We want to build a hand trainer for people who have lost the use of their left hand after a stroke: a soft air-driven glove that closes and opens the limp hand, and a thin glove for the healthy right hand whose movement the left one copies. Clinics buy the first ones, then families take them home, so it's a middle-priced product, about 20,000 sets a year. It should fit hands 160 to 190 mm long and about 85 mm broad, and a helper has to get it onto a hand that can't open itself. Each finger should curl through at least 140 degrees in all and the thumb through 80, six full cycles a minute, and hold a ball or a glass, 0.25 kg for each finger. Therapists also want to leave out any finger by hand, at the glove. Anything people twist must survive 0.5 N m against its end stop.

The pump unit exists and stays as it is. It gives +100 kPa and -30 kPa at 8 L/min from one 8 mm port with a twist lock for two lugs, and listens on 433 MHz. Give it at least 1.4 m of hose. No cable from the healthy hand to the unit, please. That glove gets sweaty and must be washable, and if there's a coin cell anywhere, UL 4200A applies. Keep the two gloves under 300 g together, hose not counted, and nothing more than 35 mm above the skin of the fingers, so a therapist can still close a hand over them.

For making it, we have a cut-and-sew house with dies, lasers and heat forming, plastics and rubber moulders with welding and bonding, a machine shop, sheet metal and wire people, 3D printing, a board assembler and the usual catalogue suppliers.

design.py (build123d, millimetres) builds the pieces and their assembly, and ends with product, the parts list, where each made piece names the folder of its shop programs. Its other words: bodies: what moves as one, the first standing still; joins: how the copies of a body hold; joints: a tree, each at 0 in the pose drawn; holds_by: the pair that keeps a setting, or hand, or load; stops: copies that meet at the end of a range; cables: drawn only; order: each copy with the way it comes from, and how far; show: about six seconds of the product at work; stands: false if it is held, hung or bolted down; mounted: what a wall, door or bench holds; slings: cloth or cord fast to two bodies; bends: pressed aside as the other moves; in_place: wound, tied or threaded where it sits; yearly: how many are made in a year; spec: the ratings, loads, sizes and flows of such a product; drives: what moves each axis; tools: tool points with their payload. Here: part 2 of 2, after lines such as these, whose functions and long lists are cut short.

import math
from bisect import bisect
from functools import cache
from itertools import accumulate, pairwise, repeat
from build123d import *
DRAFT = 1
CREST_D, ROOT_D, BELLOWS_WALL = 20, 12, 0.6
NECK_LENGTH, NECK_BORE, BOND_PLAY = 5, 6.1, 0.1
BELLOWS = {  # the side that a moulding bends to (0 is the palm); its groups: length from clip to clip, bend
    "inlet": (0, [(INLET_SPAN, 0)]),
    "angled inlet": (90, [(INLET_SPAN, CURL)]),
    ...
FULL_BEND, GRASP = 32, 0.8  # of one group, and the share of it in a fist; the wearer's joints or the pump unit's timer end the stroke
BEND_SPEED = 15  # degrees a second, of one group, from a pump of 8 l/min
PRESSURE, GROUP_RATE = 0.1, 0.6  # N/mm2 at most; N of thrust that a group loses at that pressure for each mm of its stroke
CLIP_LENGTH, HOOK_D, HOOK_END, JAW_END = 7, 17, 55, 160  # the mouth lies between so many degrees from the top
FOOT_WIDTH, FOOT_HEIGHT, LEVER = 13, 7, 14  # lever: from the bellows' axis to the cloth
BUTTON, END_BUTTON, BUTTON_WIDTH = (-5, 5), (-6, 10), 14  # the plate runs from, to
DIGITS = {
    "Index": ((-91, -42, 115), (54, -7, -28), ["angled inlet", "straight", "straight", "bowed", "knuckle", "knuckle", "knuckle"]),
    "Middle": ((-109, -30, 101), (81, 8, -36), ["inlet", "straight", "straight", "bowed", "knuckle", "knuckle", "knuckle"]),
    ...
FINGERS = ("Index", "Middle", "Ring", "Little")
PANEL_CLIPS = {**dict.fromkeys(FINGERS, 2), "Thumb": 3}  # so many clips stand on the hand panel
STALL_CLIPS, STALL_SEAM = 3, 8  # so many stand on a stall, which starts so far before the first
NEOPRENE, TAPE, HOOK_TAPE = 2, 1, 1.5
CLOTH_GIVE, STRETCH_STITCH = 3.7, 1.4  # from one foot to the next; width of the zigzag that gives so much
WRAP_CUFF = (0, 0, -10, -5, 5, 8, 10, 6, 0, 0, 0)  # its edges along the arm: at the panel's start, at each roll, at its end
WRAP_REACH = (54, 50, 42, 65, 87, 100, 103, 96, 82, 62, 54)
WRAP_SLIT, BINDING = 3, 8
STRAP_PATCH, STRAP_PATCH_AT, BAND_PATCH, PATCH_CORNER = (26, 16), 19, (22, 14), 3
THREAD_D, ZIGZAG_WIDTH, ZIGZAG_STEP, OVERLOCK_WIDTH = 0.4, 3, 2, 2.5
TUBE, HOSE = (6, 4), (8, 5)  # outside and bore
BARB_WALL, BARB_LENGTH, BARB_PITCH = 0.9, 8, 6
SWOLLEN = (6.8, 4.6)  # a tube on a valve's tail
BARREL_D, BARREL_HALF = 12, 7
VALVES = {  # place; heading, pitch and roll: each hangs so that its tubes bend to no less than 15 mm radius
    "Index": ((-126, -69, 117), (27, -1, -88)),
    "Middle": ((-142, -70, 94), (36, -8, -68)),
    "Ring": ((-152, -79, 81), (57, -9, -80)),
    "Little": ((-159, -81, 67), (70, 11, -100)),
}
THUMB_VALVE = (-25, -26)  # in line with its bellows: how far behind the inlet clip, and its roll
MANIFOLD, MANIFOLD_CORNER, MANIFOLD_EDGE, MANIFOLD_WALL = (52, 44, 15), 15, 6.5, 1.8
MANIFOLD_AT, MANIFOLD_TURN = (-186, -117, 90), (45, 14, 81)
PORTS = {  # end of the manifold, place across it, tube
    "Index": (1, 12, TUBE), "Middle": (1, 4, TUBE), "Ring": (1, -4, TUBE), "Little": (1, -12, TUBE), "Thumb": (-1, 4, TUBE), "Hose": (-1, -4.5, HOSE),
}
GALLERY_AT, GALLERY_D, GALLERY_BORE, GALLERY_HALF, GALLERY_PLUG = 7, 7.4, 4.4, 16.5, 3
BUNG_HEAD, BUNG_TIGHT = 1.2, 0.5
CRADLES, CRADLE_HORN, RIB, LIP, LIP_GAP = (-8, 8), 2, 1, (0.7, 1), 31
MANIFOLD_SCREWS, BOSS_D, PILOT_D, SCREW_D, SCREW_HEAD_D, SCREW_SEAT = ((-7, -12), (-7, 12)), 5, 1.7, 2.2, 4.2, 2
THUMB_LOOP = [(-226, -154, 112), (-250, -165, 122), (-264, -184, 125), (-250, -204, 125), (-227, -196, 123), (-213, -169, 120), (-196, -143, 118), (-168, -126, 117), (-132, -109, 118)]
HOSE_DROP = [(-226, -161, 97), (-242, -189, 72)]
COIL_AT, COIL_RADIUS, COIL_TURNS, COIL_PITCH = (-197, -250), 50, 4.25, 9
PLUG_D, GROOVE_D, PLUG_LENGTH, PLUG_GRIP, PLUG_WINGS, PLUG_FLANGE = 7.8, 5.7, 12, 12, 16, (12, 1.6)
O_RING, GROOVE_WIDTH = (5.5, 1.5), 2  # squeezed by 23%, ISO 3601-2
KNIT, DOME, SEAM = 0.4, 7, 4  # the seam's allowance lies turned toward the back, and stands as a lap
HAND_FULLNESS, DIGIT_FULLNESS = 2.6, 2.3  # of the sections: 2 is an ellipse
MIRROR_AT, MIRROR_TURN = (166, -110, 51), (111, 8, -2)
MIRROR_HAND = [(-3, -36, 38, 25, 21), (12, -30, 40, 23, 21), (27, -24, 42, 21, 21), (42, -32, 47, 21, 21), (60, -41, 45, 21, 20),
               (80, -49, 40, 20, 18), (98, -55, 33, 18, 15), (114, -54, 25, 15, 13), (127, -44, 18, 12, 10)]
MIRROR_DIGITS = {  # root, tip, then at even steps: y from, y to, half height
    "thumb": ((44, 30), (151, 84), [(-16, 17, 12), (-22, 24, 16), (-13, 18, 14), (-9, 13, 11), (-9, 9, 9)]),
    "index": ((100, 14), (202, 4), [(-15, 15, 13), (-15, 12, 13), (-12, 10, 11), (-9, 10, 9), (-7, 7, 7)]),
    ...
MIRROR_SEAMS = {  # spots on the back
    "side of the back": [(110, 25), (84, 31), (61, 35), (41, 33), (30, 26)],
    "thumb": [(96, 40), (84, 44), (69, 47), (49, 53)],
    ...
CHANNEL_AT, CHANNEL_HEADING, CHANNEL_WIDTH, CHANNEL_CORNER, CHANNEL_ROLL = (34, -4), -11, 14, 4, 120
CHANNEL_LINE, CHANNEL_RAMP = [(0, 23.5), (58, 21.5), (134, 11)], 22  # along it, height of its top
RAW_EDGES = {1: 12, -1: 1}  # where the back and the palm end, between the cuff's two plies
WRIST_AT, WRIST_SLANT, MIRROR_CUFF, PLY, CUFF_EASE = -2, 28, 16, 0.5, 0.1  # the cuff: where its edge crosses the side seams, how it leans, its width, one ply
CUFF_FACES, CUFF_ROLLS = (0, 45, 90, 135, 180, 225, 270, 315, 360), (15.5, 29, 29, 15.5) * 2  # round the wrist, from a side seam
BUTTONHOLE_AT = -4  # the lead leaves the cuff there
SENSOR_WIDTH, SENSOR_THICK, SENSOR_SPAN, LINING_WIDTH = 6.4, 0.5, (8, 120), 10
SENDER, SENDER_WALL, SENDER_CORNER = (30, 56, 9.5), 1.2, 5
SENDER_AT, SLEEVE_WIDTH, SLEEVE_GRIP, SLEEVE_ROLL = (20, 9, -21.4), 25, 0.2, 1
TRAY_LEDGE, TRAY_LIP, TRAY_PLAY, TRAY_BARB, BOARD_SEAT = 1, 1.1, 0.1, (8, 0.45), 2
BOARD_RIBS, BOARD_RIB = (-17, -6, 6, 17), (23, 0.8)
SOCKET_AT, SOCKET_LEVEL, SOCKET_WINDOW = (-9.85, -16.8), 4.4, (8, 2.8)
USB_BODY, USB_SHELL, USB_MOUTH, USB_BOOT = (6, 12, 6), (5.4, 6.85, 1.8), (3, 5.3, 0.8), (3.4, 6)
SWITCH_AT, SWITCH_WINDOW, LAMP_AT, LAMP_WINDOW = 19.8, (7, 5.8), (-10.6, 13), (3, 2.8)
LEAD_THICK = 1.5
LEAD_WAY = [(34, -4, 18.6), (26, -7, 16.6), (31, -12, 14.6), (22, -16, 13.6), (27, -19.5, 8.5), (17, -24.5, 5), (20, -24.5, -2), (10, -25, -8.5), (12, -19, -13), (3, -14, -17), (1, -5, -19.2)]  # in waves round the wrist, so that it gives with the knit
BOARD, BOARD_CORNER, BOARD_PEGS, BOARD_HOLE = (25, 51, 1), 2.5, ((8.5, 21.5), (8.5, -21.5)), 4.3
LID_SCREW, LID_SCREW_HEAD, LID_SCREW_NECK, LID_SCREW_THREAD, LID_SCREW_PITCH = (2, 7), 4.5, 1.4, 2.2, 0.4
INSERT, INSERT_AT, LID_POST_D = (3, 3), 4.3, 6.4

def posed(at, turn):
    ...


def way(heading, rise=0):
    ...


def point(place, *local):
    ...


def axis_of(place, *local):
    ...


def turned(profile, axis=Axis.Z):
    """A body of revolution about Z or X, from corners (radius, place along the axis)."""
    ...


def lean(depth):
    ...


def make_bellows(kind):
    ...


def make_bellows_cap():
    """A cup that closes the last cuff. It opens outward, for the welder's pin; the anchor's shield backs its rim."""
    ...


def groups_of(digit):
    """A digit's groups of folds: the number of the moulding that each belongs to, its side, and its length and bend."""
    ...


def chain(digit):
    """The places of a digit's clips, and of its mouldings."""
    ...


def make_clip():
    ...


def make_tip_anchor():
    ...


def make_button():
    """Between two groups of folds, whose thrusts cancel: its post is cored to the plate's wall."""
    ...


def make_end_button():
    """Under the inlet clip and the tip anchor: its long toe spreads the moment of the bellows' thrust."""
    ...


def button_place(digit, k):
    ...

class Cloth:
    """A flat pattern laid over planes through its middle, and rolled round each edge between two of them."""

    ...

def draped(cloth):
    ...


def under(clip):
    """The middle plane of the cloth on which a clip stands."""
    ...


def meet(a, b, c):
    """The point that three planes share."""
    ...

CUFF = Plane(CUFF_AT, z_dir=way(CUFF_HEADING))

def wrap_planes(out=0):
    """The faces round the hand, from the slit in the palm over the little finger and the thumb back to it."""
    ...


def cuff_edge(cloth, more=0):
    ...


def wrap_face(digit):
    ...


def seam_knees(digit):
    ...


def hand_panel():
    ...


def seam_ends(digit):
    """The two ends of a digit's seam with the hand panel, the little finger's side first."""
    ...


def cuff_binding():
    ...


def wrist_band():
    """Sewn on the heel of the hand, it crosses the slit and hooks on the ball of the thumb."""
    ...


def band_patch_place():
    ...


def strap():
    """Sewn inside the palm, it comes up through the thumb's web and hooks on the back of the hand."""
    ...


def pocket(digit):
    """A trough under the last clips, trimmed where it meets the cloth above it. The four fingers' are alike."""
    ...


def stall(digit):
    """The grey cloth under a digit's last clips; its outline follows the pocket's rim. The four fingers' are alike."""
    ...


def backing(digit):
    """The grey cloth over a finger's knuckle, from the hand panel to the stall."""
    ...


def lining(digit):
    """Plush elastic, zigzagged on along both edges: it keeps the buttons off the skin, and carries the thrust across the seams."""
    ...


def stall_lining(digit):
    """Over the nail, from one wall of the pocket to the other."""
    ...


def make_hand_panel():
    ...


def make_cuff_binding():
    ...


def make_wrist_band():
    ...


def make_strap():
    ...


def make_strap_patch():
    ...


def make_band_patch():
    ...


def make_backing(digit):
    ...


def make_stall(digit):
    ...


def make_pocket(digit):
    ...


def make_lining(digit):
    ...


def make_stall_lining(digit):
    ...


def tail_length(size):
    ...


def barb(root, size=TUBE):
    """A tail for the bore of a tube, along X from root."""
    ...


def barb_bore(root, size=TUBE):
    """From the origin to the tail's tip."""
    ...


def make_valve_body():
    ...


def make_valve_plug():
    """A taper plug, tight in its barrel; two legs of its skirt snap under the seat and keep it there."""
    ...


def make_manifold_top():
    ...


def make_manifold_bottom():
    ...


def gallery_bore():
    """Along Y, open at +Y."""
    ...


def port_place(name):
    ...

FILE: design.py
def make_manifold_core():
    with BuildPart() as core:
        Cylinder(GALLERY_D / 2, 2 * GALLERY_HALF, rotation=(90, 0, 0))
        for name, (_, _, size) in PORTS.items():
            add(port_place(name) * barb(GALLERY_D / 2, size))
        add(gallery_bore(), mode=Mode.SUBTRACT)
        for name, (_, _, size) in PORTS.items():
            add(port_place(name) * barb_bore(GALLERY_D / 2, size), mode=Mode.SUBTRACT)
    return core.part


def make_gallery_plug():
    """A soft bung, squeezed in the gallery's mouth; a rib of each shell keeps it there."""
    stem = (GALLERY_BORE + BUNG_TIGHT) / 2
    with BuildPart() as plug:
        add(turned([(0, -BUNG_HEAD), (GALLERY_D / 2 - 0.1, -BUNG_HEAD), (GALLERY_D / 2, 0), (stem, 0), (stem, GALLERY_PLUG - 0.7), (stem - 0.5, GALLERY_PLUG), (0, GALLERY_PLUG)]))
        with BuildSketch(Plane.XY.offset(GALLERY_PLUG)):
            Circle(stem - BUNG_HEAD)
        extrude(amount=-GALLERY_PLUG, taper=DRAFT, mode=Mode.SUBTRACT)
    return plug.part


def make_screw():
    """TAPPING 2.2x6.5"""
    with BuildPart() as screw:
        add(turned([(0, -6.5), (0.2, -6.5), (SCREW_D / 2, -4.74), (SCREW_D / 2, 0), (SCREW_HEAD_D / 2, 0), (SCREW_HEAD_D / 2, 1.06), (1.4, 1.83), (0, 1.83)]))
    return screw.part


# ---------------------------------------------------------------- tubes and hose


def plug_bore():
    bore, tip = HOSE[1] / 2 - BARB_WALL, PLUG_GRIP + PLUG_LENGTH
    return turned([(0, 0), (bore, 0), (bore + lean(tip) * 0.6, tip), (0, tip)], Axis.X)


def make_hose_plug():
    """Along X: the barb points to -X, the spigot with its O-ring and two bayonet lugs to +X."""
    spigot, groove, flange = PLUG_D / 2, PLUG_GRIP + PLUG_LENGTH - 3, PLUG_GRIP - PLUG_FLANGE[1]
    tip = PLUG_GRIP + PLUG_LENGTH
    with BuildPart() as plug:
        add(turned([(0, 0), (spigot - 0.3, 0), (spigot - 0.3, flange - 0.2), (PLUG_FLANGE[0] / 2, flange), (PLUG_FLANGE[0] / 2, PLUG_GRIP - 0.1), (spigot, PLUG_GRIP), (spigot, groove - GROOVE_WIDTH / 2), (GROOVE_D / 2, groove - GROOVE_WIDTH / 2),
                    (GROOVE_D / 2, groove + GROOVE_WIDTH / 2), (spigot, groove + GROOVE_WIDTH / 2), (spigot, tip - 0.6), (spigot - 0.6, tip), (0, tip)], Axis.X))
        add(Rot(0, 0, 180) * barb(0, HOSE))
        with BuildSketch():
            with Locations((flange / 2, 0)):
                RectangleRounded(flange - 2, PLUG_WINGS, 3)
            with Locations((PLUG_GRIP + 4, 0)):
                RectangleRounded(2, PLUG_D + 3, 0.6)
        extrude(amount=1, both=True, taper=DRAFT)
        add(Rot(0, 0, 180) * barb_bore(0, HOSE), mode=Mode.SUBTRACT)
        add(plug_bore(), mode=Mode.SUBTRACT)
    return plug.part


def make_o_ring():
    with BuildPart() as ring:
        Torus((O_RING[0] + O_RING[1]) / 2, O_RING[1] / 2)
    return ring.part


MANIFOLD_PLACE = posed(MANIFOLD_AT, MANIFOLD_TURN)
PLUG_PLACE = posed((COIL_AT[0] + 1.7 * COIL_RADIUS, COIL_AT[1] - COIL_RADIUS + 10, PLUG_FLANGE[0] / 2), (0, 0, 0))


def valve_place(digit):
    return posed(*VALVES[digit]) if digit in VALVES else chain(digit)[0][0] * Pos(THUMB_VALVE[0], 0, 0) * Rot(THUMB_VALVE[1], 0, 0)


def two_arcs(a, out, b, into):
    """Two arcs that leave a along out, meet smoothly and reach b along into."""
    gap, both, spread = b - a, out + into, 2 * (1 - out.dot(into))
    leg = gap.dot(gap) / (gap.dot(both) + math.sqrt(gap.dot(both) ** 2 + spread * gap.dot(gap)))
    joint = (a + out * leg + b - into * leg) / 2
    return [Edge.make_tangent_arc(a, out, joint), Edge.make_tangent_arc(joint, b - into * leg - joint, b)]


def run_of(start, lead, end, tail, via=()):
    """A tube's centre line: straight for lead from one frame, free through via, and straight for tail into the other."""
    spots = [point(start, lead, 0, 0), *map(Vector, via), point(end, -tail, 0, 0)]
    ways = [axis_of(start, 1, 0, 0), *(((b - a).normalized() + (c - b).normalized()).normalized() for a, b, c in zip(spots, spots[1:], spots[2:])), axis_of(end, 1, 0, 0)]
    free = [arc for (a, b), (out, into) in zip(pairwise(spots), pairwise(ways)) for arc in two_arcs(a, out, b, into)]
    return [Edge.make_line(start.position, spots[0]), *free, Edge.make_line(spots[-1], end.position)]


def leaving_manifold(name):
    """The frame at a tube's end on the core, and how far it runs straight to leave the shells."""
    start = Pos(GALLERY_AT, 0, 0) * port_place(name) * Pos(GALLERY_D / 2 + CRADLE_HORN + 0.2, 0, 0)
    return MANIFOLD_PLACE * start, MANIFOLD[0] / 2 - PORTS[name][0] * start.position.X - 0.5


def finger_run(digit):
    start, end = valve_place(digit) * Pos(BARREL_D / 2, 0, 0), chain(digit)[0][0] * Pos(-CLIP_LENGTH / 2, 0, 0)
    return run_of(start, BARB_LENGTH, end, NECK_LENGTH + 0.5) if digit in VALVES else [Edge.make_line(start.position, end.position)]


def branch_run(digit):
    return run_of(*leaving_manifold(digit), valve_place(digit) * Pos(-BARREL_D / 2, 0, 0), BARB_LENGTH, THUMB_LOOP if digit == "Thumb" else ())


def hose_run():
    """Down to the table, round a loose coil and on to the plug."""
    steps = round(COIL_TURNS * 4)
    coil = [Vector(*COIL_AT, HOSE[0] / 2 + 0.5 + COIL_PITCH * max(steps - 1 - k, 0) / 4) + way(270 + 90 * (k - steps)) * COIL_RADIUS for k in range(steps + 1)]
    return run_of(*leaving_manifold("Hose"), PLUG_PLACE, tail_length(HOSE), [*HOSE_DROP, *coil])


def tube(run, size=TUBE, tail=None):
    """With tail, the frame of a valve's tail."""
    with BuildPart() as length:
        with BuildSketch(Plane(run[0] @ 0, z_dir=run[0] % 0)):
            Circle(size[0] / 2)
            Circle(size[1] / 2, mode=Mode.SUBTRACT)
        sweep(path=Wire(run))
        if tail:
            (outside, bore), end = (d / 2 for d in SWOLLEN), BARB_LENGTH - 0.1
            add(tail * turned([(bore + 0.1, 0), (outside, 0), (outside, end - 2), (size[0] / 2 - 0.05, end), (bore + 0.1, end)], Axis.X))
            add(tail * turned([(0, -1), (bore, -1), (bore, end - 3), (size[1] / 2 - 0.05, end), (0, end)], Axis.X), mode=Mode.SUBTRACT)
    return length.part


def make_finger_tube(digit):
    return tube(finger_run(digit), tail=valve_place(digit) * Pos(BARREL_D / 2, 0, 0))


def make_branch_tube(digit):
    return tube(branch_run(digit), tail=valve_place(digit) * Rot(0, 0, 180) * Pos(BARREL_D / 2, 0, 0))


def make_hose():
    return tube(hose_run(), HOSE)


# ---------------------------------------------------------------- mirror glove

MIRROR_PLACE = posed(MIRROR_AT, MIRROR_TURN)
SENDER_PLACE = MIRROR_PLACE * Pos(*SENDER_AT) * Rot(180, 0, 0)
USB_PLACE = SENDER_PLACE * Pos(-SENDER[0] / 2, SOCKET_AT[1], SOCKET_LEVEL)


def arch(x, y0, y1, high, fullness, skirt):
    """Half a rounded section across X, on a straight skirt beyond z = 0: below it, or above it if high is negative."""
    middle, half = (y0 + y1) / 2, (y1 - y0) / 2
    fine = [Vector(x, middle + half * math.copysign(abs(math.cos(t)) ** (2 / fullness), math.cos(t)), high * abs(math.sin(t)) ** (2 / fullness)) for t in (k * math.pi / 200 for k in range(1, 200))]
    fine = [Vector(x, y1, 0), *fine, Vector(x, y0, 0)]
    run = [0, *accumulate((b - a).length for a, b in pairwise(fine))]
    spots = [(bisect(run, s := run[-1] * k / 12) - 1, s) for k in range(1, 12)]
    points = [fine[0], *(fine[i] + (fine[i + 1] - fine[i]) * ((s - run[i]) / (run[i + 1] - run[i])) for i, s in spots), fine[-1]]
    up = Vector(0, 0, math.copysign(1, high))
    crown = Edge.make_spline(points, [up * run[-1] / 12, -up * run[-1] / 12], parameters=list(range(13)), scale=False)
    return Wire([crown, *(Edge.make_line(a, b) for a, b in pairwise([fine[-1], fine[-1] - up * skirt, fine[0] - up * skirt, fine[0]]))])


def even(rows, count=22):
    """Rows at even steps, on curves that pass through the given ones and never overshoot them."""
    steps = [math.hypot(b[0] - a[0], max(abs(v - u) for u, v in zip(a[1:], b[1:]))) for a, b in pairwise(rows)]
    rates = [[(v - u) / h for u, v in zip(a, b)] for (a, b), h in zip(pairwise(rows), steps)]
    slopes = [rates[0], *([2 * p * q / (p + q) if p * q > 0 else 0 for p, q in zip(a, b)] for a, b in pairwise(rates)), rates[-1]]
    out = []
    for i in range(count):
        s, k = i * sum(steps) / (count - 1), 0
        while k < len(steps) - 1 and s > steps[k]:
            s, k = s - steps[k], k + 1
        t, h = s / steps[k], steps[k]
        out.append([(1 + 2 * t) * (1 - t) ** 2 * a + t * (1 - t) ** 2 * h * p + t * t * (3 - 2 * t) * b + t * t * (t - 1) * h * q for a, b, p, q in zip(rows[k], rows[k + 1], slopes[k], slopes[k + 1])])
    return out


def limb(rows, side, inset, fullness, skirt):
    """A half body through rows (x, y from, y to, back, palm), less inset; it rises from the seam's edge on a skirt, and its far end is domed."""
    rise = lambda k, i: math.hypot(1, (rows[min(k + 1, len(rows) - 1)][i] - rows[max(k - 1, 0)][i]) / (rows[min(k + 1, len(rows) - 1)][0] - rows[max(k - 1, 0)][0]))
    high = 3 if side > 0 else 4
    cuts = [(r[0], r[1] + inset * rise(k, 1), r[2] - inset * rise(k, 2), r[high] - SEAM / 2 - inset * rise(k, high) + KNIT * (side < 0)) for k, r in enumerate(rows)]
    x, y0, y1, z = cuts[-1]
    dome, middle = DOME - inset, (y0 + y1) / 2
    cuts += [(x + dome * math.sin(t), middle + (y0 - middle) * math.cos(t), middle + (y1 - middle) * math.cos(t), z * math.cos(t)) for t in map(math.radians, (25, 50, 72))]
    body = Pos(0, 0, side * SEAM / 2) * Solid.make_loft([arch(x, y0, y1, side * z, fullness, skirt + SEAM) for x, y0, y1, z in even(cuts)])
    return body.split(Plane.XY.offset(-side * skirt), Keep.TOP if side > 0 else Keep.BOTTOM)


def channel_place():
    return Pos(*CHANNEL_AT, 0) * Rot(0, 0, CHANNEL_HEADING)


def channel_planes(down):
    faces = [Plane(channel_place() * Plane(((x0 + x1) / 2, 0, (z0 + z1) / 2), (x1 - x0, 0, z1 - z0), (z0 - z1, 0, x1 - x0)).location) for (x0, z0), (x1, z1) in pairwise(CHANNEL_LINE)]
    return [face.offset(-down) for face in faces]


def channel_ridge(inset):
    """The raised channel of the bend sensor, along the back of the middle finger."""
    with BuildPart() as ridge:
        with BuildSketch(Plane.XZ) as side:
            (x0, z0), (x1, z1) = CHANNEL_LINE[0], CHANNEL_LINE[-1]
            Polygon((x0 - CHANNEL_RAMP, 1), (x1 + CHANNEL_RAMP, 1), *CHANNEL_LINE[::-1], align=None)
            top = side.vertices().filter_by(lambda v: v.Y > 2).sort_by(Axis.X)
            fillet(top[1], CHANNEL_ROLL)
            fillet([top[0], top[2]], 2 * CHANNEL_CORNER)
            if inset:
                offset(amount=-inset)
        extrude(amount=CHANNEL_WIDTH, both=True)
        with BuildSketch(Plane.YZ):
            Trapezoid(CHANNEL_WIDTH + 2 - 2 * inset, 30, 87, align=(Align.CENTER, Align.MIN))
        extrude(amount=2 * x1, both=True, mode=Mode.INTERSECT)
        fillet([edge for face in ridge.faces() if abs(face.normal_at().Y) > 0.5 for edge in face.edges().sort_by(Axis.Z)[1:]], CHANNEL_CORNER - inset)
    return channel_place() * ridge.part


def digit_rows(name):
    """Where a digit of the mirror glove lies, and its rows."""
    root, tip, girths = MIRROR_DIGITS[name]
    line = Vector(*tip) - Vector(*root)
    step = (line.length - DOME) / (len(girths) - 1)
    return Plane(root, line, (0, 0, 1)), [(k * step, y0, y1, high, high) for k, (y0, y1, high) in enumerate(girths)]


@cache
def hand_half(side, inset):
    """The back (side 1) or the palm (-1) of the gloved hand, less inset, on a skirt."""
    skirt = SEAM / 2 + 1.5 + inset
    bodies = [limb(MIRROR_HAND, side, inset, HAND_FULLNESS, skirt)]
    for count, (place, rows) in enumerate(map(digit_rows, MIRROR_DIGITS), 1):
        bodies.append(place * limb(rows, side, inset, DIGIT_FULLNESS, skirt + 0.3 * count))
    if side > 0:
        bodies.append(channel_ridge(inset))
    return bodies[0].fuse(*bodies[1:])


def knit_insets(side):
    """Of a half's skin and of the room in it: along the seam the palm lies inside the back."""
    return (0, KNIT) if side > 0 else (KNIT, 2 * KNIT)


def mirror_half(side):
    """The knit between the glove's skin and the hand, with its allowances at the side seam and in the cuff."""
    cuts = Plane((0, 0, -side * SEAM / 2), z_dir=(0, 0, side)), Plane.YZ.offset(RAW_EDGES[side])
    skin, room = (hand_half(side, inset).split(cuts[0]).split(cuts[1]).faces() for inset in knit_insets(side))
    lying = lambda faces, cut: [face for face in faces if face.geom_type == GeomType.PLANE and abs(cut.to_local_coords(face.center()).Z) < 1e-3]
    rims = [rim for cut in cuts for rim in (lying(skin, cut)[0] - lying(room, cut)).faces()]
    sides = [face for faces in (skin, room) for face in faces if not any(lying([face], cut) for cut in cuts)]
    with BuildPart() as half:
        add(Solid(Shell(sides + rims)))
    return half.part


def make_mirror_back():
    return mirror_half(1)


def make_mirror_palm():
    return mirror_half(-1)


def on_wrist(x, turn):
    """The spot of the glove's skin at x, so far round the wrist from below."""
    near, far = MIRROR_HAND[0], MIRROR_HAND[2]
    _, y0, y1, back, palm = (a + (b - a) * (x - near[0]) / (far[0] - near[0]) for a, b in zip(near, far))
    across, up = (math.copysign(abs(v) ** (2 / HAND_FULLNESS), v) for v in tuple(way(turn - 90))[:2])
    return Vector(x, (y0 + y1) / 2 + across * (y1 - y0) / 2, math.copysign(SEAM / 2, up) + up * ((back if up > 0 else palm) - SEAM / 2))


@cache
def cuff_ply(out):
    """A band cut flat and laid round the wrist, so far outside the glove's skin; the two plies' ends are joined on opposite sides."""
    turns, middle, narrow = [turn + (90 if out > 0 else 270) for turn in CUFF_FACES], MIRROR_HAND[1][0], MIRROR_HAND[2][0]
    faces = []
    for turn in turns:
        before, after = on_wrist(middle, turn - 0.1), on_wrist(middle, turn + 0.1)
        faces.append(Plane((before + after) / 2, z_dir=(after - before).cross(on_wrist(narrow, turn + 0.1) - after)).offset(out))
    edge = Plane((WRIST_AT, 0, 0), z_dir=way(0, -WRIST_SLANT))
    cloth = Cloth(faces, [radius + out for radius in CUFF_ROLLS], PLY)
    end = lambda k, reach: cloth.flat(k, meet(faces[k], Plane.XY.offset(math.copysign(0.05, out) * (1 + 2 * k)), edge.offset(reach)), 0.5)
    line = lambda reach: [end(0, reach), *cloth.edge(edge.offset(reach), (0.05, 0.35, 0.65, 0.95)), end(-1, reach)]
    cloth.hem, cloth.seam, cloth.corners = line(KNIT), line(MIRROR_CUFF - 1), line(0) + line(MIRROR_CUFF)[::-1]
    cloth.slot(Pos(on_wrist(BUTTONHOLE_AT, 0)) * Rot(180, 0, 0))
    return cloth


def mirror_cuff():
    return cuff_ply(PLY / 2 + CUFF_EASE)


def cuff_facing():
    """The cuff's inner ply: seamed to the outer one along the free edge and turned, it shuts the raw edges of back and palm in."""
    return cuff_ply(-2 * KNIT - PLY / 2)


def make_mirror_cuff():
    return draped(mirror_cuff())


def make_cuff_facing():
    return draped(cuff_facing())


def channel_strip(down, thick, width, margin):
    cloth = Cloth(channel_planes(down + thick / 2), (CHANNEL_ROLL - down - thick / 2,), thick)
    start, end = (x - CHANNEL_LINE[1][0] / 2 for x in SENSOR_SPAN)
    cloth.corners = [(x, y * width / 2, 2) for x, y in ((start + margin, -1), (end, -1), (end, 1), (start + margin, 1))]
    return cloth


@cache
def bend_sensor():
    return channel_strip(KNIT, SENSOR_THICK, SENSOR_WIDTH, 0)


@cache
def channel_lining():
    return channel_strip(KNIT + SENSOR_THICK, SENSOR_THICK, LINING_WIDTH, 6)


def make_bend_sensor():
    return draped(bend_sensor())


def make_channel_lining():
    return draped(channel_lining())


@cache
def pouch_lining():
    """A loop of elastic tape, drawn tight round the sender; its ends meet where it is box-stitched to the palm."""
    out = PLY / 2 - SLEEVE_GRIP
    half, top = SENDER[1] / 2 + out, SENDER[2] + out
    spots = [((0, half / 2, -out), -90), ((0, half, top / 2), 0), ((0, 0, top), 90), ((0, -half, top / 2), 180), ((0, -half / 2, -out), 270)]
    cloth = Cloth([Plane(at, z_dir=way(90, rise)) for at, rise in spots], repeat(SLEEVE_ROLL), PLY)
    cloth.corners = [cloth.flat(k, Vector(x * SLEEVE_WIDTH / 2, 0.05 + 0.1 * k, -out), 0.5) for k, x in ((0, -1), (0, 1), (-1, 1), (-1, -1))]
    return cloth


def make_pouch_lining():
    return draped(pouch_lining())


def sender_outline(z, inset=0):
    with BuildSketch(Plane.XY.offset(z)) as outline:
        RectangleRounded(SENDER[0] - 2 * inset, SENDER[1] - 2 * inset, SENDER_CORNER - inset)
    return outline.sketch


def nail_notches():
    """In the tray's ledge, under its barbs: a nail lifts the lid there."""
    with BuildPart() as notches:
        with GridLocations(SENDER[0] - 2 * TRAY_PLAY, 0, 2, 1):
            Box(2 * SENDER_WALL, TRAY_BARB[0] + 2, BOARD_SEAT, align=(Align.CENTER, Align.CENTER, Align.MIN))
    return notches.part


def screw_way(keeper_d):
    """Through a peg: the countersink, a keeper of two tapped turns, and room behind it for the thread of the loosened screw."""
    head, keeper, clear = LID_SCREW_HEAD / 2, keeper_d / 2, LID_SCREW[0] / 2 + 0.2
    return turned([(0, 0), (head, 0), (keeper, head - keeper), (keeper, BOARD_SEAT), (clear, BOARD_SEAT), (clear, INSERT_AT), (0, INSERT_AT)])


def make_sender_tray(keeper_d=LID_SCREW[0]):
    """Its lip rises inside the lid, level with the board, so that the cell slides out over it once the lid is unscrewed."""
    inset, high = SENDER_WALL + TRAY_PLAY, BOARD_SEAT + BOARD[2]
    lip, peg = SENDER[0] / 2 - inset, BOARD_HOLE / 2 + 0.04
    with BuildPart() as tray:
        extrude(sender_outline(0), amount=TRAY_LEDGE)
        fillet(tray.faces().sort_by(Axis.Z)[0].edges(), 0.5)
        add(nail_notches(), mode=Mode.SUBTRACT)
        extrude(sender_outline(0, inset), amount=high)
        extrude(sender_outline(SENDER_WALL, inset + TRAY_LIP), amount=high, mode=Mode.SUBTRACT)
        with BuildSketch(Plane.XZ):
            Polygon((lip, BOARD_SEAT), (lip + TRAY_BARB[1], BOARD_SEAT), (lip + TRAY_BARB[1], BOARD_SEAT + 0.2), (lip, high), align=None)
            mirror(about=Plane.YZ)
        extrude(amount=TRAY_BARB[0] / 2, both=True)
        with BuildSketch(Plane.XY.offset(SENDER_WALL)):  # ribs back the board under the cell, the switch and the socket
            with Locations(*((0, y) for y in BOARD_RIBS)):
                Rectangle(*BOARD_RIB)
        extrude(amount=BOARD_SEAT - SENDER_WALL)
        with Locations(*BOARD_PEGS):
            add(turned([(0, 1), (LID_POST_D / 2, 1), (LID_POST_D / 2, BOARD_SEAT), (peg, BOARD_SEAT), (peg, high), (peg - 0.3, high + 0.6), (0, high + 0.6)]))
            add(screw_way(keeper_d), mode=Mode.SUBTRACT)
    return tray.part


def lid_body():
    with BuildPart() as body:
        extrude(sender_outline(TRAY_LEDGE), amount=SENDER[2] - TRAY_LEDGE, taper=DRAFT)
        fillet(body.faces().sort_by(Axis.Z)[-1].edges(), SENDER_WALL)
    return body.part


def lid_room():
    with BuildPart() as room:
        extrude(sender_outline(TRAY_LEDGE, SENDER_WALL), amount=SENDER[2] - TRAY_LEDGE - SENDER_WALL, taper=DRAFT)
    return room.part


def lid_windows(side):
    """For the tray's barb; on the side toward the cuff also for the switch, the lamp and the sensor's plug."""
    top = BOARD_SEAT + BOARD[2]
    with BuildPart() as windows:
        with BuildSketch(Plane.YZ.offset(side * SENDER[0] / 2)):
            with Locations((0, top - BOARD[2] / 2)):
                Rectangle(TRAY_BARB[0] + 0.4, BOARD[2] + TRAY_PLAY)
            if side < 0:
                with Locations((SWITCH_AT, TRAY_LEDGE)):  # open to the rim, so that the lid drops over the slider
                    Rectangle(*SWITCH_WINDOW, align=(Align.CENTER, Align.MIN))
                for (_, y), window in ((LAMP_AT, LAMP_WINDOW), (SOCKET_AT, SOCKET_WINDOW)):
                    with Locations((y, SOCKET_LEVEL)):
                        RectangleRounded(*window, 0.6)
        extrude(amount=2, both=True)
    return windows.part


def make_sender_lid():
    """Snaps on the tray and is screwed to it; its two posts carry the inserts and keep the board down."""
    top, roof = BOARD_SEAT + BOARD[2], SENDER[2] - SENDER_WALL
    post, bore, seat = LID_POST_D / 2, BOARD_HOLE / 2 + 0.15, INSERT[0] / 2
    with BuildPart() as lid:
        add(lid_body())
        add(lid_room(), mode=Mode.SUBTRACT)
        with Locations(*BOARD_PEGS):
            add(turned([(bore, top), (post - lean(roof - top), top), (post, roof + 0.2), (seat, roof + 0.2), (seat, INSERT_AT), (bore - 0.1, top + 0.7)]))
        add([lid_windows(1), lid_windows(-1)], mode=Mode.SUBTRACT)
    return lid.part


def make_insert():
    """INSERT M2x3"""
    with BuildPart() as insert:
        Cylinder(INSERT[0] / 2, INSERT[1], align=(Align.CENTER, Align.CENTER, Align.MAX))
        Hole(LID_SCREW[0] / 2)
    return insert.part


def make_captive_screw():
    """Countersunk, with a hexagon socket; its neck is thinner than the thread's core."""
    (d, length), head, neck = LID_SCREW, LID_SCREW_HEAD / 2, LID_SCREW_NECK / 2
    with BuildPart() as screw:
        add(turned([(0, 0), (head, 0), (neck, neck - head), (neck, LID_SCREW_THREAD - length), (d / 2, LID_SCREW_THREAD - length), (d / 2, 0.2 - length), (d / 2 - 0.2, -length), (0, -length)]))
        with BuildSketch():
            RegularPolygon(0.65, 6, major_radius=False)
        extrude(amount=-0.8, mode=Mode.SUBTRACT)
    return screw.part


def make_sensor_plug():
    """Moulded on the sensor's lead, with a boot; the origin is the face that lies on the sender."""
    with BuildPart() as plug:
        Box(*USB_BODY, align=(Align.MAX, Align.CENTER, Align.CENTER))
        fillet(plug.edges(), 1)
        Box(*USB_SHELL, align=(Align.MIN, Align.CENTER, Align.CENTER))
        with Locations((USB_SHELL[0], 0, 0)):
            Box(*USB_MOUTH, align=(Align.MAX, Align.CENTER, Align.CENTER), mode=Mode.SUBTRACT)
        with BuildSketch(Plane((-USB_BODY[0] / 2, USB_BODY[1] / 2, 0), z_dir=(0, 1, 0))):
            Circle(USB_BOOT[0] / 2)
        extrude(amount=USB_BOOT[1], taper=5)
    return plug.part


def make_sender_board():
    """Lacquered against sweat, but for its contacts."""
    with BuildPart() as board:
        with BuildSketch():
            RectangleRounded(*BOARD[:2], BOARD_CORNER)
            with Locations(*BOARD_PEGS):
                Circle(BOARD_HOLE / 2, mode=Mode.SUBTRACT)
        extrude(amount=BOARD[2])
    return board.part


# ---------------------------------------------------------------- assembly

CLIPS = [(digit, k) for digit in DIGITS for k in range(len(groups_of(digit)))]
MOULDINGS = {kind: [(digit, n) for digit in DIGITS for n, name in enumerate(DIGITS[digit][2]) if name == kind] for kind in BELLOWS}
STATIONS = [(digit, k) for digit in DIGITS for k in range(len(groups_of(digit)) + 1)]
INNER = [(digit, k) for digit, k in CLIPS if k]
ENDS = [station for station in STATIONS if station not in INNER]

if __name__ == "__main__":
    clip, anchor, button, end_button, cap = make_clip(), make_tip_anchor(), make_button(), make_end_button(), make_bellows_cap()
    finger_stall, finger_pocket, tip_lining = make_stall("Index"), make_pocket("Index"), make_stall_lining("Index")
    valve_body, valve_plug, screw, insert, captive_screw = make_valve_body(), make_valve_plug(), make_screw(), make_insert(), make_captive_screw()
    bellows = {kind: make_bellows(kind) for kind in BELLOWS}
    grouped = lambda kind: [chain(digit)[1][n] * bellows[kind] for digit, n in MOULDINGS[kind]]
    lower = MANIFOLD_PLACE * Rot(180, 0, 0)
    assembly = Compound(children=[
        hand_panel().place * make_hand_panel(),  # Hand panel-1
        cuff_binding().place * make_cuff_binding(),  # Cuff binding-1
        wrist_band().place * make_wrist_band(),  # Wrist band-1
        band_patch_place() * make_band_patch(),  # Band patch-1
        strap().place * make_strap(),  # Strap-1
        strap().place * Pos(STRAP_PATCH_AT, 0, -NEOPRENE / 2 - HOOK_TAPE) * make_strap_patch(),  # Strap patch-1
        backing("Index").place * make_backing("Index"),  # Index backing-1
        lining("Index").place * make_lining("Index"),  # Index lining-1
        backing("Middle").place * make_backing("Middle"),  # Middle backing-1
        lining("Middle").place * make_lining("Middle"),  # Middle lining-1
        backing("Ring").place * make_backing("Ring"),  # Ring backing-1
        lining("Ring").place * make_lining("Ring"),  # Ring lining-1
        backing("Little").place * make_backing("Little"),  # Little backing-1
        lining("Little").place * make_lining("Little"),  # Little lining-1
        *[stall(digit).place * finger_stall for digit in FINGERS],  # Finger stall
        *[stall_lining(digit).place * tip_lining for digit in FINGERS],  # Finger stall lining
        *[pocket(digit).place * finger_pocket for digit in FINGERS],  # Finger pocket
        stall("Thumb").place * make_stall("Thumb"),  # Thumb stall-1
        lining("Thumb").place * make_lining("Thumb"),  # Thumb lining-1
        stall_lining("Thumb").place * make_stall_lining("Thumb"),  # Thumb stall lining-1
        pocket("Thumb").place * make_pocket("Thumb"),  # Thumb pocket-1
        *[chain(digit)[0][k] * clip for digit, k in CLIPS],  # Clip
        *[chain(digit)[0][-1] * anchor for digit in DIGITS],  # Tip anchor

        *[button_place(*station) * button for station in INNER],  # Button
        *[button_place(*station) * end_button for station in ENDS],  # End button
        *grouped("inlet"),  # Inlet bellows
        *grouped("angled inlet"),  # Angled inlet bellows
        *grouped("thumb inlet"),  # Thumb inlet bellows
        *grouped("straight"),  # Straight bellows
        *grouped("bowed"),  # Bowed bellows
        *grouped("knuckle"),  # Knuckle bellows
        *[chain(digit)[0][-1] * Pos(CLIP_LENGTH / 2, 0, 0) * cap for digit in DIGITS],  # Bellows cap
        *[valve_place(digit) * valve_body for digit in DIGITS],  # Valve body
        *[valve_place(digit) * valve_plug for digit in DIGITS],  # Valve plug
        Location() * make_finger_tube("Index"),  # Index tube-1
        Location() * make_branch_tube("Index"),  # Index branch-1
        Location() * make_finger_tube("Middle"),  # Middle tube-1
        Location() * make_branch_tube("Middle"),  # Middle branch-1
        Location() * make_finger_tube("Ring"),  # Ring tube-1
        Location() * make_branch_tube("Ring"),  # Ring branch-1
        Location() * make_finger_tube("Little"),  # Little tube-1
        Location() * make_branch_tube("Little"),  # Little branch-1
        Location() * make_finger_tube("Thumb"),  # Thumb tube-1
        Location() * make_branch_tube("Thumb"),  # Thumb branch-1
        MANIFOLD_PLACE * make_manifold_top(),  # Manifold top-1
        lower * make_manifold_bottom(),  # Manifold bottom-1
        MANIFOLD_PLACE * Pos(GALLERY_AT, 0, 0) * make_manifold_core(),  # Manifold core-1
        MANIFOLD_PLACE * Pos(GALLERY_AT, GALLERY_HALF, 0) * Rot(90, 0, 0) * make_gallery_plug(),  # Gallery plug-1
        *[lower * Pos(x, y, SCREW_SEAT) * screw for x, y in MANIFOLD_SCREWS],  # Screw
        Location() * make_hose(),  # Hose-1
        PLUG_PLACE * make_hose_plug(),  # Hose plug-1
        PLUG_PLACE * Pos(PLUG_GRIP + PLUG_LENGTH - 3, 0, 0) * Rot(0, 90, 0) * make_o_ring(),  # O-ring-1
        MIRROR_PLACE * make_mirror_back(),  # Mirror back-1
        MIRROR_PLACE * make_mirror_palm(),  # Mirror palm-1
        MIRROR_PLACE * mirror_cuff().place * make_mirror_cuff(),  # Mirror cuff-1
        MIRROR_PLACE * cuff_facing().place * make_cuff_facing(),  # Cuff facing-1
        MIRROR_PLACE * bend_sensor().place * make_bend_sensor(),  # Bend sensor-1
        MIRROR_PLACE * channel_lining().place * make_channel_lining(),  # Channel lining-1
        SENDER_PLACE * make_sender_tray(),  # Sender tray-1
        SENDER_PLACE * Pos(0, 0, BOARD_SEAT) * make_sender_board(),  # Sender board-1
        SENDER_PLACE * make_sender_lid(),  # Sender lid-1
        *[SENDER_PLACE * Pos(x, y, INSERT_AT) * Rot(180, 0, 0) * insert for x, y in BOARD_PEGS],  # Insert
        *[SENDER_PLACE * Pos(x, y, 0) * Rot(180, 0, 0) * captive_screw for x, y in BOARD_PEGS],  # Captive screw
        USB_PLACE * make_sensor_plug(),  # Sensor plug-1
        SENDER_PLACE * pouch_lining().place * make_pouch_lining(),  # Pouch lining-1
    ])

GREY, BLACK = "#b9bec4 fabric", "#17181b fabric"
made = lambda name, material, finish, **more: (name, {"folder": name.lower().replace(" ", "_"), "material": material, "finish": finish, **more})
hose = lambda name, size=TUBE: (name, {"bought": f"polyurethane air tube {size[0]} x {size[1]}", "material": "TPU", "finish": "black plastic", "tube": size[0]})
PIECES = dict([
    *(made(name, "fabric", BLACK) for name in ("Hand panel", "Cuff binding", "Wrist band", "Band patch", "Strap patch", "Mirror back", "Mirror palm", "Mirror cuff", "Cuff facing", "Channel lining", "Pouch lining")),
    *(made(name, "fabric", GREY) for name in ("Strap", "Finger stall", "Finger pocket", "Thumb stall", "Thumb pocket", *(f"{digit} backing" for digit in FINGERS))),
    *(made(f"{part} lining", "fabric", GREY) for part in (*DIGITS, "Finger stall", "Thumb stall")),
    *(made(name, "PA6", "#1c1e23 plastic") for name in ("Clip", "Tip anchor", "Button")),
    made("End button", "acetal (POM)", "#1c1e23 plastic"),
    *(made(f"{kind.capitalize()} bellows", "TPU", "#141518 plastic", flexible=True) for kind in BELLOWS),
    made("Bellows cap", "TPU", "#141518 plastic"),
    made("Gallery plug", "silicone", "white rubber"),
    made("Valve body", "TPU", "white plastic"),
    made("Manifold core", "PP", "white plastic"),
    *(made(name, "acetal (POM)", "white plastic") for name in ("Valve plug", "Hose plug")),
    *(made(name, "ABS", "white plastic") for name in ("Manifold top", "Manifold bottom")),
    *(made(name, "ABS", "black plastic") for name in ("Sender tray", "Sender lid")),
    made("Sender board", "FR4", "green"),
    *(hose(f"{digit} {part}") for digit in DIGITS for part in ("tube", "branch")),
    hose("Hose", HOSE),
    ("O-ring", {"bought": "ORING 5.5x1.5", "material": "rubber NBR"}),
    ("Screw", {"bought": "TAPPING 2.2x6.5"}),
    ("Bend sensor", {"bought": "resistive bend sensor 112 x 6.4, 10 to 100 kOhm, with lead", "material": "PET", "finish": "#b0802c plastic", "flexible": True, "grams": 0.6}),
    ("Sensor plug", {"bought": "USB Micro-B plug, angled, moulded on its lead", "material": "PVC", "finish": "black plastic", "grams": 1}),
    ("Insert", {"bought": "INSERT M2x3"}),
    ("Captive screw", {"bought": "captive countersunk screw M2 x 7, stainless", "material": "stainless steel 304", "finish": "stainless steel",
                       "threads": [{"male": True, "d": LID_SCREW[0], "pitch": LID_SCREW_PITCH, "from": [0, 0, LID_SCREW_THREAD - LID_SCREW[1]], "to": [0, 0, -LID_SCREW[1]]}]}),
])


def number(digit):
    return list(DIGITS).index(digit) + 1


def tip_of(digit):
    return len(groups_of(digit))


def clip_name(digit, k):
    return f"Tip anchor-{number(digit)}" if k == tip_of(digit) else f"Clip-{CLIPS.index((digit, k)) + 1}"


def button_name(digit, k):
    return f"End button-{ENDS.index((digit, k)) + 1}" if (digit, k) in ENDS else f"Button-{INNER.index((digit, k)) + 1}"


def group_name(digit, k):
    """The moulding with the group of folds that ends in clip k."""
    n = groups_of(digit)[k - 1][0]
    kind = DIGITS[digit][2][n]
    return f"{kind.capitalize()} bellows-{MOULDINGS[kind].index((digit, n)) + 1}"


def weld_seams(digit):
    """Each seam of a bellows: the clip that hides it, the piece with the spigot, and the one with the cuff."""
    parts = [*(group_name(digit, k + 1) for k in range(tip_of(digit))), f"Bellows cap-{number(digit)}"]
    return [(k, spigot, cuff) for k, (cuff, spigot) in enumerate(pairwise(parts), 1) if spigot != cuff]


def link(digit, k):
    return f"{digit.lower()} {k - PANEL_CLIPS[digit] + 1}" if k >= PANEL_CLIPS[digit] else "hand"


def drawn_bend(digit, k):
    _, _, (_, bend) = groups_of(digit)[k - 1]
    return bend


def fold_hinge(digit, k):
    """The cloth bends between two feet, square to its row: from flat under vacuum to the full bend under pressure."""
    a, b = (under(clip).offset(NEOPRENE) for clip in chain(digit)[0][k - 1:k + 1])
    bend, middle = drawn_bend(digit, k), (a.origin + a.x_dir * 10 + b.origin - b.x_dir * 6) / 2
    return {"name": link(digit, k), "type": "hinge", "on": link(digit, k - 1), "moves": link(digit, k), "at": tuple(middle), "axis": tuple(b.y_dir),
            "range": [-bend, FULL_BEND - bend], "flexes": group_name(digit, k)}


def fold_drive(digit, k):
    """Closing, at full pressure. Peak: with the folds as moulded; rated: in a fist with the cloth stretched, less what the folds take themselves; 0.15 N m is left at the full bend."""
    mean, lever = (CREST_D + ROOT_D) / 2 - BELLOWS_WALL, LEVER + NEOPRENE / 2
    peak = PRESSURE * math.pi / 4 * mean**2 * lever / 1000
    spring = GROUP_RATE * ((lever**2 + mean**2 / 8) * math.radians(GRASP * FULL_BEND - drawn_bend(digit, k)) + lever * GRASP * CLOTH_GIVE) / 1000
    return {"joint": link(digit, k), "by": [clip_name(digit, k - 1), group_name(digit, k)], "rated": round(peak - spring, 3), "peak": round(peak, 3), "speed": BEND_SPEED}


def stall_root(digit):
    """The first clip on a digit's stall."""
    return tip_of(digit) - STALL_CLIPS + 1


def cloth_name(digit, part):
    return f"Thumb {part}-1" if digit == "Thumb" else f"Finger {part}-{number(digit)}"


def cloth_spans(digit):
    """Each cloth of a digit: the first and the last clip that it hangs between, and the one that it goes with."""
    root, tip = stall_root(digit), tip_of(digit)
    at_tip = dict.fromkeys((cloth_name(digit, "stall lining"), cloth_name(digit, "pocket")), (root, tip, tip))
    if digit == "Thumb":
        return {"Thumb stall-1": (0, tip, root), "Thumb lining-1": (0, root, root), **at_tip}
    return {**dict.fromkeys((f"{digit} backing-1", f"{digit} lining-1"), (0, root, PANEL_CLIPS[digit] + 1)), cloth_name(digit, "stall"): (root, tip, root), **at_tip}


def link_copies(digit, k):
    """What moves with clip k."""
    cloths = [cloth for cloth, span in cloth_spans(digit).items() if span[2] == k]
    return [clip_name(digit, k), button_name(digit, k), group_name(digit, k), *cloths, *[f"Bellows cap-{number(digit)}"] * (k == tip_of(digit))]


def put(copies, place, *local, travel=30):
    return {"put": copies, "from": tuple(axis_of(place, *local).normalized()), "travel": travel}


def sewing_steps(digit):
    """Buttons, linings and pocket go on while the cloth carries no clip."""
    clips = chain(digit)[0]
    return [*(put([button_name(digit, k)], clip, 0, 0, -1, travel=9) for k, clip in enumerate(clips)), put([f"{digit} lining-1"], clips[3], 0, 0, -1, travel=6),
            put([cloth_name(digit, "stall lining")], clips[-2], 0, 0, -1, travel=6), put([cloth_name(digit, "pocket")], clips[-2], 0, 0, -1)]


def actuator_steps(digit):
    """The clips snap on their posts; the bellows is welded up and leak-tested aside, then pressed into their mouths."""
    clips = chain(digit)[0]
    return [*(put([clip_name(digit, k)], clip, 0, 0, 1, travel=10) for k, clip in enumerate(clips)),
            {"group": digit, "steps": [{"put": [group_name(digit, 1)]}, *(put([spigot], clips[k], 1, 0, 0, travel=12) for k, spigot, _ in weld_seams(digit))]},
            put([f"@{digit}"], clips[2], 0, -4, -1, travel=14)]


def valve_steps(digit):
    return [{"put": [f"Valve body-{number(digit)}"]}, put([f"Valve plug-{number(digit)}"], valve_place(digit), 0, 0, 1, travel=20)]


def curl(**shares):
    """Joint values that leave digits at these shares of their full bend."""
    return {link(digit, k): round(share * FULL_BEND) - drawn_bend(digit, k) for digit, share in shares.items() for k in range(PANEL_CLIPS[digit], tip_of(digit) + 1)}


def strand(d, finish, spots, digit=None):
    """A lead or a thread that runs smoothly through spots; on a digit, each spot goes with the nearest clip."""
    body = lambda spot: link(digit, min(range(tip_of(digit) + 1), key=lambda k: (chain(digit)[0][k].position - spot).length)) if digit else "hand"
    before, after = [2 * spots[0] - spots[1], *spots], [*spots[1:], 2 * spots[-1] - spots[-2]]
    return {"d": d, "finish": finish, "through": [[body(b), tuple(b), tuple(((b - a).normalized() + (c - b).normalized()).normalized())] for a, b, c in zip(before, spots, after)]}


def sensor_lead():
    """From the bend sensor's tail through the cuff's buttonhole to the boot of its plug."""
    sensor, hole, boot = bend_sensor(), on_wrist(BUTTONHOLE_AT, 0), USB_BODY[1] / 2 + USB_BOOT[1]
    through = [hole + Vector(0, side * 3, -side * 1.5) for side in (-1, 1)]
    return [*(point(MIRROR_PLACE, *spot) for spot in (sensor.worn(sensor.corners[0][0], 0), *LEAD_WAY, *through)), *(point(USB_PLACE, -USB_BODY[0] / 2, y, 0) for y in (boot + 2, boot))]


def zigzag(digit):
    """Over the butt seam between a digit's grey cloth and the hand panel."""
    (start, end), face = seam_ends(digit), under(chain(digit)[0][PANEL_CLIPS[digit] - 1]).offset((NEOPRENE + THREAD_D) / 2)
    seam = Wire.make_polygon([spot.project_to_plane(face) for spot in (start, *seam_knees(digit), end)], close=False)
    count = int(seam.length / ZIGZAG_STEP)
    return [seam @ (k / count) + face.x_dir * ZIGZAG_WIDTH * (k % 2) for k in range(1, count)]


def lining_stitch(digit, side):
    """A zigzag through the grey cloth, beside the feet: it gives with the strip until it lies straight."""
    clips = chain(digit)[0][PANEL_CLIPS[digit]:]
    line = Wire.make_polygon([point(clip, x, side * (BUTTON_WIDTH + THREAD_D) / 2, THREAD_D / 2 - LEVER) for clip in clips for x in BUTTON], close=False)
    count = int(line.length / ZIGZAG_STEP)
    return [line @ (k / count) + axis_of(clips[0], 0, side * STRETCH_STITCH * (k % 2), 0) for k in range(count + 1)]


def binding_stitch():
    """Along the inner edge of the cuff's binding."""
    cloth = cuff_binding()
    line = Wire.make_polygon([corner[:2] for corner in cuff_edge(cloth, BINDING - 1.5)], close=False)
    return [cloth.worn(*tuple(line @ (k / 60))[:2], (TAPE + THREAD_D) / 2) for k in range(1, 60)]


def overlocks(cloth):
    """Along a grey cloth's free edges, each of which is a run of its corners."""
    pattern = cloth.pattern()
    for corners in cloth.free:
        rim = Wire.make_polygon([corner[:2] for corner in corners], close=False)
        count = int(rim.length / ZIGZAG_STEP)
        inward = 90 if pattern.is_inside(rim @ 0.3 + (rim % 0.3).rotate(Axis.Z, 90)) else -90
        stitches = [rim @ (k / count) + (rim % (k / count)).rotate(Axis.Z, inward) * (OVERLOCK_WIDTH if k % 2 else THREAD_D) for k in range(2, count - 1)]
        yield [cloth.worn(spot.X, spot.Y, (NEOPRENE + THREAD_D) / 2) for spot in stitches]


def box_stitch():
    rim = RectangleRounded(STRAP_PATCH[0] - 2, STRAP_PATCH[1] - 2, PATCH_CORNER).wire()
    return [point(strap().place * Pos(STRAP_PATCH_AT, 0, (NEOPRENE + THREAD_D) / 2), *(rim @ (k / 24))) for k in range(25)]


def cuff_seam():
    """Through both plies of the cuff and the knit between them."""
    cloth = mirror_cuff()
    return [point(MIRROR_PLACE, *cloth.worn(x, y, (PLY + THREAD_D) / 2)) for x, y, _ in cloth.seam]


def cuff_hem():
    """The overlocked seam between the cuff's plies, turned in at its free edge."""
    cloth = mirror_cuff()
    return [point(MIRROR_PLACE, *cloth.worn(x, y, -PLY / 2 - KNIT)) for x, y, _ in cloth.hem]


def side_seam():
    """A zigzag down the thumb's side of the hand panel, from the cuff's binding."""
    cloth, k = hand_panel(), wrap_face("Thumb")
    reaches = range(WRAP_CUFF[k + 1] + BINDING + 1, WRAP_REACH[k + 1] - 2, ZIGZAG_STEP)
    return [cloth.worn(*cloth.crossing(k, CUFF.offset(reach), 0.5 + OVERLOCK_WIDTH / cloth.rolls[k][1] * (n % 2))[:2], (NEOPRENE + THREAD_D) / 2) for n, reach in enumerate(reaches)]


def knit_height(x, y):
    """Of the mirror glove's back above its side seam."""
    heights = [0]
    for place, rows, fullness in [(Plane.XY, MIRROR_HAND, HAND_FULLNESS), *((*digit_rows(name), DIGIT_FULLNESS) for name in MIRROR_DIGITS)]:
        spot = place.to_local_coords(Vector(x, y))
        along, y0, y1, high, _ = min(even(rows, 200), key=lambda row: abs(row[0] - spot.X))
        across = abs(2 * spot.Y - y0 - y1) / (y1 - y0)
        if abs(along - spot.X) < 1 and across < 1:
            heights.append(SEAM / 2 + (high - SEAM / 2) * (1 - across**fullness) ** (1 / fullness))
    return max(heights)


def knit_seam(spots):
    line = Edge.make_spline([Vector(*spot) for spot in spots])
    return [point(MIRROR_PLACE, spot.X, spot.Y, knit_height(spot.X, spot.Y) + THREAD_D) for spot in (line @ (k / 12) for k in range(13))]


def channel_stitch(side):
    """Holds the lining along the shoulder of the channel."""
    strip, shoulder = channel_lining(), side * (CHANNEL_WIDTH / 2 - 1)
    return [point(MIRROR_PLACE, *strip.worn(strip.corners[0][0] + 15 * k, shoulder, KNIT)) for k in range(7)]


FOLDING = [(digit, k) for digit, k in STATIONS if k >= PANEL_CLIPS[digit]]
CLOTHS = [(digit, cloth, *span) for digit in DIGITS for cloth, span in cloth_spans(digit).items()]
IDLE = ("Middle", "Ring", "Little")
OPEN_HAND, FIST, PINCH = curl(**dict.fromkeys(DIGITS, 0.1)), curl(**dict.fromkeys(FINGERS, GRASP), Thumb=0.25), curl(Index=0.72, Thumb=0.7)

product = {
    "name": "Pneumatic hand rehabilitation glove with mirror glove",
    "yearly": 20000,
    "pieces": PIECES,
    "bodies": {
        "hand": ["Hand panel-1"],
        **{link(digit, k): link_copies(digit, k) for digit, k in FOLDING},
        **{f"{digit.lower()} valve": [f"Valve plug-{number(digit)}"] for digit in DIGITS},
    },
    "joins": [
        *([part, "Hand panel-1", "sew"] for part in ("Cuff binding-1", "Wrist band-1", "Strap-1", "Thumb stall-1", *(f"{digit} backing-1" for digit in FINGERS))),
        ["Band patch-1", "Wrist band-1", "sew"], ["Strap patch-1", "Strap-1", "sew"],  # both patches also hook on the hand panel, and peel off to open the glove
        *([part, f"{digit} backing-1", "sew"] for digit in FINGERS for part in (cloth_name(digit, "stall"), f"{digit} lining-1")),
        *([f"{digit} lining-1", part, "sew"] for digit in DIGITS for part in ("Hand panel-1", cloth_name(digit, "stall"))),
        *([cloth_name(digit, part), cloth_name(digit, "stall"), "sew"] for digit in DIGITS for part in ("stall lining", "pocket")),
        *([clip_name(digit, k), button_name(digit, k), "snap"] for digit, k in STATIONS),
        *([clip_name(digit, k), group_name(digit, max(k, 1)), "snap" if 0 < k < tip_of(digit) else "glue"] for digit, k in STATIONS),  # the two end clips bear the pull of the vacuum
        *([spigot, cuff, "weld"] for digit in DIGITS for _, spigot, cuff in weld_seams(digit)),
        *(join for digit in DIGITS for join in (
            [f"{digit} tube-1", group_name(digit, 1), "glue"], [f"{digit} tube-1", f"Valve body-{number(digit)}", "press"], [f"{digit} branch-1", f"Valve body-{number(digit)}", "press"],
            [f"{digit} branch-1", "Manifold core-1", "press"])),
        ["Gallery plug-1", "Manifold core-1", "press"], ["Hose-1", "Manifold core-1", "press"], ["Hose-1", "Hose plug-1", "press"],
        ["Mirror back-1", "Mirror palm-1", "sew"], ["Channel lining-1", "Mirror back-1", "sew"], ["Pouch lining-1", "Mirror palm-1", "sew"],
        *([ply, half, "sew"] for ply in ("Mirror cuff-1", "Cuff facing-1") for half in ("Mirror back-1", "Mirror palm-1")),
        ["Sender board-1", "Sender tray-1", "press"], ["Sender lid-1", "Sender tray-1", "snap"], ["Insert-1", "Sender lid-1", "press"], ["Insert-2", "Sender lid-1", "press"],
        ["Sender lid-1", "Pouch lining-1", "press"], ["Sensor plug-1", "Sender board-1", "press"],  # the elastic grips the case, and the socket the plug
        ["Bend sensor-1", "Mirror back-1", "glue"],  # at its tail only: the rest slides in the channel as the knit stretches
    ],
    "joints": [
        *(fold_hinge(digit, k) for digit, k in FOLDING),
        *({"name": f"{digit.lower()} valve", "type": "hinge", "on": "hand", "moves": f"{digit.lower()} valve", "at": tuple(valve_place(digit).position), "axis": tuple(axis_of(valve_place(digit), 0, 0, 1)),
           "range": [0, 90], "holds_by": [f"Valve body-{number(digit)}", f"Valve plug-{number(digit)}"]} for digit in DIGITS),
    ],
    "stops": [{"joint": f"{digit.lower()} valve", "at": end, "between": [f"Valve plug-{number(digit)}", f"Valve body-{number(digit)}"]} for digit in DIGITS for end in (0, 90)],
    "slings": [[cloth, link(digit, first), link(digit, last)] for digit, cloth, first, last, _ in CLOTHS],
    "bends": [
        *([cloth, name(digit, k)] for digit, cloth, first, last, own in CLOTHS if not first for k in range(PANEL_CLIPS[digit], last) if k != own for name in (clip_name, button_name)),
        *([cloth_name(digit, "stall lining"), button_name(digit, tip_of(digit) - 1)] for digit in DIGITS),
    ],
    "drives": [fold_drive(digit, k) for digit, k in FOLDING],
    "tools": [{"on": clip_name(digit, tip_of(digit)), "at": tuple(point(chain(digit)[0][-1], 0, 0, -LEVER - 6)), "payload_kg": 0.25} for digit in DIGITS],
    # Air, -30 to +100 kPa at 8 l/min, is the driven glove's only supply: pump unit (a cabinet of its own, with the stop key and the relief valve), hose, manifold, five valves, five bellows.
    # 3 V, 15 mA at most, from the CR2032 on the sender board, through the slide switch SW1 and Q1, which blocks a reversed cell: U1 reads the bend sensor through J1, the plug and the lead, and flashes D1; U2 sends on 433 MHz to the pump unit.
    "cables": [
        strand(LEAD_THICK, "black rubber", sensor_lead()),  # two cores; tacked to the knit at each wave, and bar-tacked through both plies at the buttonhole, which takes the pull
        *(strand(THREAD_D, BLACK, seam) for seam in (*map(zigzag, DIGITS), box_stitch(), binding_stitch(), side_seam(), cuff_seam(), channel_stitch(1), channel_stitch(-1), *map(knit_seam, MIRROR_SEAMS.values()))),
        strand(2 * KNIT, BLACK, cuff_hem()),
        *(strand(THREAD_D, BLACK, lining_stitch(digit, side), digit) for digit in DIGITS for side in (1, -1)),
        *(strand(THREAD_D, GREY, seam, digit) for digit in FINGERS for seam in overlocks(backing(digit))),
        *(strand(THREAD_D, GREY, seam, digit) for digit in DIGITS for seam in overlocks(stall(digit))),
    ],
    "order": [
        {"put": ["Hand panel-1"]},
        *(put([f"{digit} backing-1"], chain(digit)[0][2], 0, 0, 1) for digit in FINGERS),
        *(put([cloth_name(digit, "stall")], chain(digit)[0][-2], 0, 0, 1) for digit in DIGITS),
        *(step for digit in DIGITS for step in sewing_steps(digit)),
        {"put": ["Cuff binding-1"], "in_place": "wound"},  # laid round the cuff as it is sewn on
        {"group": "band", "steps": [{"put": ["Wrist band-1"]}, put(["Band patch-1"], band_patch_place(), 0, 0, -1, travel=10)]},
        {"put": ["@band"], "from": tuple(wrap_planes()[0].z_dir), "travel": 50},
        put(["Strap patch-1"], strap().place, 0, 0, 1, travel=20),  # it is sewn to the strap first, and comes with it
        {"put": ["Strap-1"], "in_place": "threaded"},  # through the thumb's web
        *(step for digit in (*FINGERS[::-1], "Thumb") for step in actuator_steps(digit)),
        *(step for digit in DIGITS for step in (put([f"{digit} tube-1"], chain(digit)[0][0], -1, 0, 0, travel=8), {"group": f"{digit} valve", "steps": valve_steps(digit)}, put([f"@{digit} valve"], valve_place(digit), -1, 0, 0, travel=12))),
        *(put([f"{digit} branch-1"], valve_place(digit), -1, 0, 0, travel=10) for digit in DIGITS),
        {"group": "core", "steps": [{"put": ["Manifold core-1"]}, put(["Gallery plug-1"], MANIFOLD_PLACE, 0, 1, 0, travel=8)]},
        put(["@core"], MANIFOLD_PLACE, -1, 0, 0, travel=10),  # the soft branches are pushed on its tails one by one
        put(["Hose-1"], MANIFOLD_PLACE, -1, 0, 0, travel=10),
        put(["Manifold top-1"], MANIFOLD_PLACE, 0, 0, 1),
        put(["Manifold bottom-1"], MANIFOLD_PLACE, 0, 0, -1, travel=15),
        put(["Screw-1", "Screw-2"], MANIFOLD_PLACE, 0, 0, -1, travel=15),
        put(["Hose plug-1"], PLUG_PLACE, 1, 0, 0, travel=12),
        put(["O-ring-1"], PLUG_PLACE, 1, 0, 0, travel=8),
        put(["Mirror palm-1"], MIRROR_PLACE, 0, 0, 1),
        put(["Pouch lining-1"], MIRROR_PLACE, 0, 0, -1),
        {"group": "back", "steps": [{"put": ["Mirror back-1"]}, put(["Bend sensor-1"], MIRROR_PLACE, 0, 0, -1), put(["Channel lining-1"], MIRROR_PLACE, 0, 0, -1)]},
        put(["@back"], MIRROR_PLACE, 0, 0, 1, travel=40),
        *({"put": [ply], "in_place": "wound"} for ply in ("Cuff facing-1", "Mirror cuff-1")),  # laid round the wrist as they are sewn on; all seams are shut before anything stiff goes in
        {"group": "lid", "steps": [{"put": ["Sender lid-1"]}, put(["Insert-1", "Insert-2"], SENDER_PLACE, 0, 0, -1, travel=10)]},
        {"group": "sender", "steps": [{"put": ["Sender tray-1"]}, *(put(copies, SENDER_PLACE, 0, 0, 1, travel=15) for copies in (["Sender board-1"], ["@lid"])),
                                      put(["Captive screw-1", "Captive screw-2"], SENDER_PLACE, 0, 0, -1, travel=10)]},
        put(["@sender"], SENDER_PLACE, -1, 0, 0, travel=50),
        put(["Sensor plug-1"], SENDER_PLACE, -1, 0, 0, travel=6),
    ],
    "show": [
        {"move": OPEN_HAND, "seconds": 1.2},
        {"move": FIST, "seconds": 1.4},
        {"move": OPEN_HAND, "seconds": 1.4},
        {"move": {f"{digit.lower()} valve": 90 for digit in IDLE}, "seconds": 0.5},
        {"move": PINCH, "seconds": 1.4},
        {"move": {**{link(digit, k): 0 for digit, k in FOLDING}, **{f"{digit.lower()} valve": 0 for digit in IDLE}}, "seconds": 1.8},
    ],
    "spec": {
        "grams": 265,
        "loads": [{"joint": "index valve", "newton_metres": 0.5}],  # finger and thumb against the stop
        "flows": [{"of": "air", "bar": 10 * PRESSURE, "in": tuple(point(PLUG_PLACE, PLUG_GRIP + PLUG_LENGTH - 1, 0, 0)), "out": tuple(point(chain(digit)[0][-1], -CLIP_LENGTH, 0, 0)), "bore": 2,
                   "open": {f"{digit.lower()} valve": 0}, "shut": {f"{digit.lower()} valve": 90}} for digit in DIGITS],
    },
    "stands": False,
    "mounted": ["Hand panel-1", "Mirror palm-1"],
}
